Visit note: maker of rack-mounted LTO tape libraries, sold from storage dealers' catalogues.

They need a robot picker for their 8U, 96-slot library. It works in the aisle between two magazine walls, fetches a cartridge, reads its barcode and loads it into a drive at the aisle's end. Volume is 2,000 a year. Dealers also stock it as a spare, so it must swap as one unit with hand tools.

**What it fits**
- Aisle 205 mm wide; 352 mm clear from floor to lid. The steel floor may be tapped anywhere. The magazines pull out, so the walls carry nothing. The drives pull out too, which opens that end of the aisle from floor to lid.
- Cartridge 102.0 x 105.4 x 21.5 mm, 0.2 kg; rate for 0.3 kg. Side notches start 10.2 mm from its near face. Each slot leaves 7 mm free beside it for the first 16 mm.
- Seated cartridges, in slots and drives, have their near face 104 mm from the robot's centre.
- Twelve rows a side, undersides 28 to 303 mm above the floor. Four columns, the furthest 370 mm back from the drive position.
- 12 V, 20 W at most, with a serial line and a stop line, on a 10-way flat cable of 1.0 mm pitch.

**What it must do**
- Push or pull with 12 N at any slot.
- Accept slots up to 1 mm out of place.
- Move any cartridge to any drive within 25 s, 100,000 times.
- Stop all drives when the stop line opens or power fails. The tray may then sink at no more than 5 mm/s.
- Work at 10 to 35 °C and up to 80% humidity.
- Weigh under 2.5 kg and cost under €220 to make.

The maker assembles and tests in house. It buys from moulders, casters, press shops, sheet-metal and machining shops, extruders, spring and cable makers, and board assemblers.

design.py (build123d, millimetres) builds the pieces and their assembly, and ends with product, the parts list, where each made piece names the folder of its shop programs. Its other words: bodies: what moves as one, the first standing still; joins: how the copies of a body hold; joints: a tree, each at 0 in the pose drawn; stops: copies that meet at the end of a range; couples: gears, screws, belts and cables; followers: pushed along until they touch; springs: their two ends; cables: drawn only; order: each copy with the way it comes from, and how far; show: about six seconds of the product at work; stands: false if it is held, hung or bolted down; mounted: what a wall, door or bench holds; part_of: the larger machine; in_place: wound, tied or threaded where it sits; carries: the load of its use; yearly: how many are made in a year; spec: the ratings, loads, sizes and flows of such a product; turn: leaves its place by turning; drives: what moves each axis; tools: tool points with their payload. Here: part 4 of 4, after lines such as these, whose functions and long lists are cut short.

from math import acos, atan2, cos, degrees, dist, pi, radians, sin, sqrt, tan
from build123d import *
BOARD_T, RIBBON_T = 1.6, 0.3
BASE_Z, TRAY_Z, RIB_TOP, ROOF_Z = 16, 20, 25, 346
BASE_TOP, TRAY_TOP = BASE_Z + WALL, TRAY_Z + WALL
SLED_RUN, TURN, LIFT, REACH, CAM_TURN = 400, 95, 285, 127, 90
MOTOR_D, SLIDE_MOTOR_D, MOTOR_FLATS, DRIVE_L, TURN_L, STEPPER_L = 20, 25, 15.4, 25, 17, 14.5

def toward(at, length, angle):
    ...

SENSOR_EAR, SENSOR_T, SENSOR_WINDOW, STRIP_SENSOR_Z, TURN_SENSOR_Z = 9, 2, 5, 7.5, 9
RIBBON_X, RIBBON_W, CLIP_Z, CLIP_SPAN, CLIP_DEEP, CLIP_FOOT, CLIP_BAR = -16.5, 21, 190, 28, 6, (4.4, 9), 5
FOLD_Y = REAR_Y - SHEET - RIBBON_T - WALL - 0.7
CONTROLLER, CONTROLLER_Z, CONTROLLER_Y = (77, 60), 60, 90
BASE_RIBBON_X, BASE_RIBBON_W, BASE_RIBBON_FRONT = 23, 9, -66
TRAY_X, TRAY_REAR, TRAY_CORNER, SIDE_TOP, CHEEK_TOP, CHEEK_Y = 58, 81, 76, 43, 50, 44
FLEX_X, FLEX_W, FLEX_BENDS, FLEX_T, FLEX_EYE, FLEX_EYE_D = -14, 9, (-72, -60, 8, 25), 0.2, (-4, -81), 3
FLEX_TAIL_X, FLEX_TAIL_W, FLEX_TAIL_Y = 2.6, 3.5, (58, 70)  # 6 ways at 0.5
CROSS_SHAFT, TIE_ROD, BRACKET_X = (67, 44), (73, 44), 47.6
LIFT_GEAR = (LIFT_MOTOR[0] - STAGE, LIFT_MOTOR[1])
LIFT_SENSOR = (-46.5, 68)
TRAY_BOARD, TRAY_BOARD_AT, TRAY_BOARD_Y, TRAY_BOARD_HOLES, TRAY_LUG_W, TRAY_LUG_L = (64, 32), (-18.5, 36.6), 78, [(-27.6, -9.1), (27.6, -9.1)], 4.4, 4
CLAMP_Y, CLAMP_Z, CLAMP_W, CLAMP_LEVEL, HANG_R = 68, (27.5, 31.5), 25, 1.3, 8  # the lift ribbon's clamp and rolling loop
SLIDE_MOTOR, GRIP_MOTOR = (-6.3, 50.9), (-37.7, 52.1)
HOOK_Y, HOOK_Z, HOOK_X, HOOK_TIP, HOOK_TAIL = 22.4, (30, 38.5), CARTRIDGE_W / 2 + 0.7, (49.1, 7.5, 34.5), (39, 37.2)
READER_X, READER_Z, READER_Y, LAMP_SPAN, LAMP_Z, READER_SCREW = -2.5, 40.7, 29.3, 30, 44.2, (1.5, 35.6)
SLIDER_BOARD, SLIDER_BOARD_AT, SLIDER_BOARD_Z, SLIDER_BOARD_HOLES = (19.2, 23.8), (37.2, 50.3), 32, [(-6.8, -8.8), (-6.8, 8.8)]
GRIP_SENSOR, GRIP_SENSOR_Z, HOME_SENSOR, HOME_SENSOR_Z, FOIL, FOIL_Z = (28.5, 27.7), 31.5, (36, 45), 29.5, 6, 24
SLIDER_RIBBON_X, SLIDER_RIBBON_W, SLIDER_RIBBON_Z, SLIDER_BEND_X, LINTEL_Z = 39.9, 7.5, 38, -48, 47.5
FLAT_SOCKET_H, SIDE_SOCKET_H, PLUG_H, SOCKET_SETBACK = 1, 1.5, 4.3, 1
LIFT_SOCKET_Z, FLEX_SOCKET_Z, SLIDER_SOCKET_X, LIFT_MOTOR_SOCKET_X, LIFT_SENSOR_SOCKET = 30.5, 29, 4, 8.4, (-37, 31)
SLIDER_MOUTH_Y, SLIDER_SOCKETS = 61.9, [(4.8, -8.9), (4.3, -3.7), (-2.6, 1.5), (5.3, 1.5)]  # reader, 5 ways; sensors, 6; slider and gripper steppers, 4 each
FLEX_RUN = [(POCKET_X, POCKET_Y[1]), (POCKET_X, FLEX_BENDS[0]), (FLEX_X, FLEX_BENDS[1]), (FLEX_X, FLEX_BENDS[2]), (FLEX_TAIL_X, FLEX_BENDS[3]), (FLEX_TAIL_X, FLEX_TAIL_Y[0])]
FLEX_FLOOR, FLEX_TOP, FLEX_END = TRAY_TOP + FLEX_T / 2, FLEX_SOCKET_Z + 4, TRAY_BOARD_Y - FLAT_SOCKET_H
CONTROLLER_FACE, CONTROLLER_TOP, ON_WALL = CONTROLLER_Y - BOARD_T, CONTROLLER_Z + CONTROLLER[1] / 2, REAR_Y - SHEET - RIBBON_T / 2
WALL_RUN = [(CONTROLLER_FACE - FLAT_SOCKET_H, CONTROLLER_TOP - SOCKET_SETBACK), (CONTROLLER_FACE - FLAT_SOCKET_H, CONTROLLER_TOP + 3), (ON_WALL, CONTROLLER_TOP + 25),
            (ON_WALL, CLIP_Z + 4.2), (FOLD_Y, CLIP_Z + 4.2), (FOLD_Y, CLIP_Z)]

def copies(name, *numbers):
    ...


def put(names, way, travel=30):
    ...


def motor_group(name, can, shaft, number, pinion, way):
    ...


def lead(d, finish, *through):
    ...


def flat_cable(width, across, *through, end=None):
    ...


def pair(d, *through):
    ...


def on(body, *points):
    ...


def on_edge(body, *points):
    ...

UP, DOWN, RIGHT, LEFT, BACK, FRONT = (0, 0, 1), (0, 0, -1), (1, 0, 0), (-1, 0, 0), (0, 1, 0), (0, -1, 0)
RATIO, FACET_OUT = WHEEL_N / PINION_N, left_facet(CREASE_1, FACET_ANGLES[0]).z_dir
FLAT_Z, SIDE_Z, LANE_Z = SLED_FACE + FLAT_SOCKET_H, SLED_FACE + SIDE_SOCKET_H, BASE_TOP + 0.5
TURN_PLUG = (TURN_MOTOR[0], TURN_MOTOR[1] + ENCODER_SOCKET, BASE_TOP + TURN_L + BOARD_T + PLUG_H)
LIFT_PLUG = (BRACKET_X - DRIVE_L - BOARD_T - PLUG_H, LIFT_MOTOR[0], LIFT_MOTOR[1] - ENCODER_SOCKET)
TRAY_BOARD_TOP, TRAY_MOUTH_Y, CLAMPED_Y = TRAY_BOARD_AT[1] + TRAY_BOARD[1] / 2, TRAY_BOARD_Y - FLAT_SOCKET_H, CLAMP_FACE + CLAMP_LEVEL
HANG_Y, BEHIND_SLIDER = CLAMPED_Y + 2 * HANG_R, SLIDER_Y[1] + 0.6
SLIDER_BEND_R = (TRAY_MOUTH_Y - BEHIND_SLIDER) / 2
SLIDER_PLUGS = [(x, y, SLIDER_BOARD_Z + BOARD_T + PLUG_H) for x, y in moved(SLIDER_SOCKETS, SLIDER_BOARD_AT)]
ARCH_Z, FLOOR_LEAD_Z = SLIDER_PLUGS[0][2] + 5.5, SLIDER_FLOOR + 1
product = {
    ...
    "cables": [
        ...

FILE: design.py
        lead(RIBBON_T, "white plastic", *on("cage", ((BASE_RIBBON_X, CONTROLLER_FACE - FLAT_SOCKET_H, CONTROLLER_Z - CONTROLLER[1] / 2 + SOCKET_SETBACK), DOWN), ((BASE_RIBBON_X, TRAY_REAR + 0.4, 21), DOWN),
             ((BASE_RIBBON_X, TRAY_REAR - 1, LANE_Z), FRONT), ((BASE_RIBBON_X, BASE_RIBBON_FRONT + 6, LANE_Z), FRONT), ((BASE_RIBBON_X - 4, BASE_RIBBON_FRONT + 2, LANE_Z), LEFT),
             ((1 - TRAY_X, BASE_RIBBON_FRONT + 2, LANE_Z), LEFT))),
        *pair(0.8, *on("cage", ((1 - TRAY_X, BASE_RIBBON_FRONT + 2, BASE_TOP + 0.7), LEFT), ((-62, -64, 24), UP), ((-62, -64, 38), UP), ((-62, -58, 44), BACK), ((-66, -45, TURN_PLUG[2] + 4), BACK), (TURN_PLUG, DOWN))),
        lead(RIBBON_T, "white plastic", *on("cage", *(((RIBBON_X, y, z), UP) for y, z in WALL_RUN[:3]), ((RIBBON_X, ON_WALL, CLIP_Z + 3), UP), ((RIBBON_X, FOLD_Y, CLIP_Z + 3), DOWN), ((RIBBON_X, FOLD_Y, CLIP_Z), DOWN))),
        *flat_cable(20, RIGHT, *on("cage", ((RIBBON_X, FOLD_Y, CLIP_Z), DOWN), ((RIBBON_X, HANG_Y, CLIP_Z - 20), DOWN), ((RIBBON_X, HANG_Y, CLAMP_Z[0]), DOWN),
                                   ((RIBBON_X, CLAMPED_Y + HANG_R, CLAMP_Z[0] - HANG_R), FRONT), ((RIBBON_X, CLAMPED_Y, CLAMP_Z[0]), UP)),
                    *on("tray", ((RIBBON_X, CLAMPED_Y, CLAMP_Z[1] - 0.5), UP), ((RIBBON_X, (CLAMPED_Y + TRAY_MOUTH_Y) / 2, CLAMP_Z[1] + 2.2), BACK), ((RIBBON_X, TRAY_MOUTH_Y, LIFT_SOCKET_Z), DOWN))),
        # lift motor and encoder, lift home sensor
        *pair(0.8, *on("tray", (LIFT_PLUG, LEFT), ((14, 73.3, 26), UP), ((14.8, 76.3, 38), UP), ((14.8, 76.3, TRAY_BOARD_TOP), UP), ((11.6, 76.4, TRAY_BOARD_TOP + 3), LEFT),
             ((LIFT_MOTOR_SOCKET_X, TRAY_BOARD_Y - SIDE_SOCKET_H, TRAY_BOARD_TOP - SOCKET_SETBACK), DOWN))),
        *pair(0.8, *on("tray", ((LIFT_SENSOR[0] + 3, LIFT_SENSOR[1], RIB_TOP + SENSOR_T), UP), ((LIFT_SENSOR[0] + 6, LIFT_SENSOR[1], LIFT_SENSOR_SOCKET[1]), RIGHT),
             ((LIFT_SENSOR_SOCKET[0], TRAY_BOARD_Y - PLUG_H, LIFT_SENSOR_SOCKET[1]), BACK))),
        lead(FLEX_T, "#9a6230 plastic", *on("tray", *(((x, y, FLEX_FLOOR), BACK) for x, y in FLEX_RUN), ((FLEX_TAIL_X, FLEX_TAIL_Y[1] - 2, FLEX_FLOOR), BACK), ((FLEX_TAIL_X, FLEX_TAIL_Y[1], FLEX_FLOOR + 2), UP),
             ((FLEX_TAIL_X, FLEX_TAIL_Y[1], FLEX_TOP - 2), UP), ((FLEX_TAIL_X, (FLEX_TAIL_Y[1] + FLEX_END) / 2, FLEX_TOP), BACK), ((FLEX_TAIL_X, FLEX_END, FLEX_SOCKET_Z), DOWN))),
        # slider ribbon, 14 ways at 0.5: on edge behind the slider in one rolling bend of R6, which opens as the slider runs out; taped down near both sockets
        *flat_cable(7, UP, *on_edge("tray", ((SLIDER_SOCKET_X, TRAY_MOUTH_Y), LEFT), ((SLIDER_BEND_X, TRAY_MOUTH_Y), LEFT),
                                    ((SLIDER_BEND_X - SLIDER_BEND_R, TRAY_MOUTH_Y - SLIDER_BEND_R), FRONT), ((SLIDER_BEND_X, BEHIND_SLIDER), RIGHT)),
                    *on_edge("slider", ((SLIDER_RIBBON_X - 6, BEHIND_SLIDER), RIGHT)),
                    ("slider", (SLIDER_RIBBON_X, SLIDER_MOUTH_Y, SLIDER_BOARD_Z + BOARD_T + FLAT_SOCKET_H), FRONT), end=RIGHT),
        # reader, over the motor plate; grip sensor, under the plate's arm
        *pair(0.8, *on("slider", ((READER_X + 19, READER_Y + 2, ARCH_Z + 1), RIGHT), ((30, 36, ARCH_Z + 1), RIGHT), ((38, 40.5, ARCH_Z + 0.5), RIGHT), (SLIDER_PLUGS[0], DOWN))),
        *pair(0.6, *on("slider", ((GRIP_SENSOR[0] + 4, GRIP_SENSOR[1] + 1, GRIP_SENSOR_Z + 1), RIGHT), ((37, 33, 35), BACK), ((37, 42, 35.5), BACK), ((37.3, 45.5, 40), UP), ((39.8, 46.6, ARCH_Z), RIGHT), (SLIDER_PLUGS[1], DOWN))),
        # home sensor, slider stepper and gripper stepper: along the floor, and up behind the guard
        *pair(0.6, *on("slider", ((HOME_SENSOR[0], HOME_SENSOR[1] + 4, HOME_SENSOR_Z + 1), BACK), ((30, 55.3, HOME_SENSOR_Z), LEFT), ((26.3, 55.3, 34), UP), ((26.6, 55.3, 40), UP), ((31, 54, ARCH_Z + 1.5), RIGHT),
             ((39.5, 48, ARCH_Z + 1), RIGHT), (SLIDER_PLUGS[1], DOWN))),
        *pair(0.8, *on("slider", ((*toward(SLIDE_MOTOR, SLIDE_MOTOR_D / 2, 25), 31), RIGHT), ((21, 56, 31), RIGHT), ((26, 56, 36), UP), ((26.5, 56, 40), UP), ((31, 53.5, ARCH_Z), RIGHT), (SLIDER_PLUGS[2], DOWN))),
        *pair(0.8, *on("slider", ((*toward(GRIP_MOTOR, MOTOR_D / 2, -50), FLOOR_LEAD_Z), (1, -1, 0)), ((-24, 42.5, FLOOR_LEAD_Z), RIGHT), ((-2, 31, FLOOR_LEAD_Z), RIGHT), ((10, 38, FLOOR_LEAD_Z), (1, 1, 0)),
             ((15.3, 49, FLOOR_LEAD_Z), BACK), ((20, 55.6, 32.5), RIGHT), ((25.2, 55.6, 37), UP), ((25.6, 55.6, 40), UP), ((31, 55.5, ARCH_Z), RIGHT), ((39.5, 52.5, ARCH_Z), RIGHT), (SLIDER_PLUGS[3], DOWN))),
    ],
    "tools": [{"on": "Slider body-1", "at": [0, HOOK_TIP[1], HOOK_Z[0] + 2], "payload_kg": 0.3}],
    "order": [
        motor_group("sled motor", "Drive motor-1", "Drive rotor-1", 1, "Pinion-1", DOWN),
        motor_group("turn motor", "Turn motor-1", "Turn rotor-1", 2, "Pinion-2", DOWN),
        motor_group("lift motor", "Drive motor-2", "Drive rotor-2", 3, "Pinion-3", RIGHT),
        motor_group("slide motor", "Slide stepper-1", "Slide stepper rotor-1", 0, "Pinion-4", UP),
        motor_group("grip motor", "Stepper-1", "Stepper rotor-1", 0, "Pinion-5", UP),
        {"group": "motor plate", "steps": [{"put": ["Motor plate-1"]}, put("@slide motor", DOWN), put("@grip motor", DOWN), put(copies("Stepper screw", 1, 2, 3, 4), UP)]},
        {"group": "reader", "steps": [{"put": ["Barcode reader-1"]}, put(["Reader lens-1", "Lamp-1", "Lamp-2"], FRONT)]},
        {"group": "slide shaft", "steps": [{"put": ["Slider shaft-1"]}, put("Spur wheel-2", UP)]},
        {"group": "slider", "steps": [
            {"put": ["Slider body-1"]}, put("Shaft bush-3", DOWN), put(["Shaft bush-4", *copies("Dowel", 1, 2)], UP), put("Left hook-1", UP), put("Right hook-1", UP), put("Hook spring-1", UP),
            put("Cam gear-1", UP), put("Gear pin-11", UP), put(copies("Photo sensor", 5, 6), UP), put(["Sensor screw-1", "Small screw-17"], UP), put("Slider board-1", UP), put(copies("Small screw", 15, 16), UP),
            put("@slide shaft", UP), put("Pinion-8", DOWN), put("@motor plate", UP), put(copies("Small screw", 18, 19), UP), put("@reader", UP), put("Small screw-20", UP),
            put(["Slide gear-1", "Long step gear-1"], UP), put("Slider cover-1", UP), put(copies("Small screw", 21, 22), UP), put("Label-1", UP)]},
        {"group": "left shoe", "steps": [{"put": ["Lift shoe-1"]}, put("Spring plunger-1", FRONT), put("Spring plunger-2", BACK)]},
        {"group": "right shoe", "steps": [{"put": ["Lift shoe-2"]}, put("Spring plunger-3", FRONT), put("Spring plunger-4", BACK)]},
        {"group": "tray", "steps": [
            {"put": ["Tray-1"]}, put("Presence sensor-1", UP), put(["Sensor flex-1", "Home foil-1"], UP), put("Lip strip-1", UP), put("Ribbon clamp-1", BACK), put("Photo sensor-4", UP), put("Small screw-12", UP),
            put("Step gear-4", UP), put("Gear pin-6", LEFT, 12), {"put": ["@lift motor"], "path": [[-5.4, 0, 0], [0, 0, 40]]}, put(copies("Motor screw", 5, 6), RIGHT),
            put("Spur wheel-1", (0, CROSS_SHAFT[0] - LIFT_GEAR[0], CROSS_SHAFT[1] - LIFT_GEAR[1])), put("Cross shaft-1", LEFT, 140),
            put("Shaft bush-1", LEFT), put("Shaft bush-2", RIGHT), put("Pinion-6", LEFT), put("Pinion-7", RIGHT), put("Step gear-5", LEFT), put("Step gear-6", RIGHT), put("Climb wheel-1", LEFT), put("Climb wheel-2", RIGHT),
            put(copies("Gear pin", 7, 9), LEFT), put(copies("Gear pin", 8, 10), RIGHT), put("@left shoe", LEFT), put("@right shoe", RIGHT),
            put("Tray board-1", BACK), put(copies("Small screw", 13, 14), BACK), put("Tie rod-1", LEFT, 120),
            {"put": ["@slider"], "path": [[0, 0, 5], [0, -8, 0], [0, 0, 40]]}, put("Keeper-1", DOWN), put(copies("Small screw", 23, 24), DOWN)]},
        {"group": "wall", "steps": [
            {"put": ["Rear wall-1"]}, put(copies("Standoff", 1, 2, 3, 4), BACK), put(copies("Clinch nut", 1, 2), UP), put("Controller board-1", FRONT), put(copies("Board screw", 1, 2, 3, 4), FRONT)]},
        {"group": "top", "steps": [{"put": ["Top plate-1"]}, put("Clinch nut-3", FRONT), put("Clinch nut-4", -FACET_OUT), put("Top stop-1", DOWN), put("Frame screw-17", UP)]},
        {"group": "cage", "steps": [
            {"put": ["Turntable-1"]}, put(["Pivot bearing-1", "Pivot ring-1"], UP), put("Disc spring-1", UP), put("Disc spring-2", UP), put("Slot grommet-1", UP),
            put("@turn motor", UP), put(copies("Motor screw", 3, 4), DOWN), put("Base ribbon-1", UP), put("@tray", UP, 50),
            {"put": ["Left column-1"], "path": [[-6.5, 0, 0], [0, 0, 60]]}, {"put": ["Right column-1"], "path": [[6.5, 0, 0], [0, 0, 60]]}, put(copies("Foot screw", 1, 2, 3, 4), DOWN),
            put("Step gear-3", DOWN), put("Gear pin-4", DOWN), put("Turn gear-1", DOWN), put("Gear pin-5", DOWN),
            put("@wall", UP, 340), put(copies("Sunk screw", 1, 2), DOWN), put("Left post-1", LEFT), put("Right post-1", RIGHT),
            put(copies("Lug screw", 1, 2, 3, 4) + copies("Frame screw", 1, 2, 3, 7, 8, 9), LEFT), put(copies("Lug screw", 5, 6, 7, 8) + copies("Frame screw", 4, 5, 6, 10, 11, 12), RIGHT),
            put("Ribbon clip-1", FRONT), put(copies("Small screw", 10, 11), BACK), {"put": ["Lift ribbon-1"], "in_place": "threaded"}]},
        {"group": "sled", "steps": [
            {"put": ["Sled-1"]}, put(["Pivot bush-1", *copies("Sled shoe", 1, 2, 3, 4)], DOWN), put("@sled motor", UP), put(copies("Motor screw", 1, 2), DOWN),
            put("Step gear-1", DOWN), put("Gear pin-1", DOWN), put("Step gear-2", DOWN), put("Gear pin-2", DOWN), put("Sled gear-1", DOWN), put("Gear pin-3", DOWN),
            put(["Ring gear-1", "Sled board-1", "Feed clamp-1", *copies("Photo sensor", 1, 2, 3)], UP), put(copies("Small screw", *range(1, 10)), UP), put(["Thrust bearing-1", "Thrust race-1"], UP)]},
        # The robot is finished and tried on the bench, and runs on to the library's strip as one unit.
        {"group": "robot", "steps": [
            {"put": ["@sled"]}, put("@cage", UP, 40), put("Pivot washer-1", UP), put("Pivot screw-1", UP),
            put("@top", UP), put(copies("Frame screw", 13, 14, 15, 16), UP), put("Roof screw-1", BACK), put("Roof screw-2", FACET_OUT)]},
        {"put": ["Guide strip-1"]}, put("@robot", FRONT, 180), put("Floor rack-1", RIGHT), put("Floor socket-1", UP),
    ],
    "show": [
        {"move": {"sled": 240, "turn": 90, "lift": 200}, "seconds": 1.6}, {"move": {"slider": REACH, "grip": CAM_TURN}, "seconds": 0.8}, {"move": {"grip": 0}, "seconds": 0.3},
        {"move": {"slider": 0}, "seconds": 0.7}, {"move": {"sled": 0, "turn": 0, "lift": 80}, "seconds": 1.5}, {"move": {"slider": REACH}, "seconds": 0.7},
        {"move": {"grip": CAM_TURN}, "seconds": 0.3}, {"move": {"slider": 0, "grip": 0, "lift": 0}, "seconds": 0.9},
    ],
    "carries": [{"on": ["Tray-1"], "newtons": 3}],
    "spec": {"grams": 1800, "volts": 12, "watts": 20,
             "loads": [{"joint": "sled", "newtons": 22}, {"joint": "turn", "newton_metres": 0.41}, {"joint": "lift", "newtons": 31}, {"joint": "slider", "newtons": 25.5}]},
}
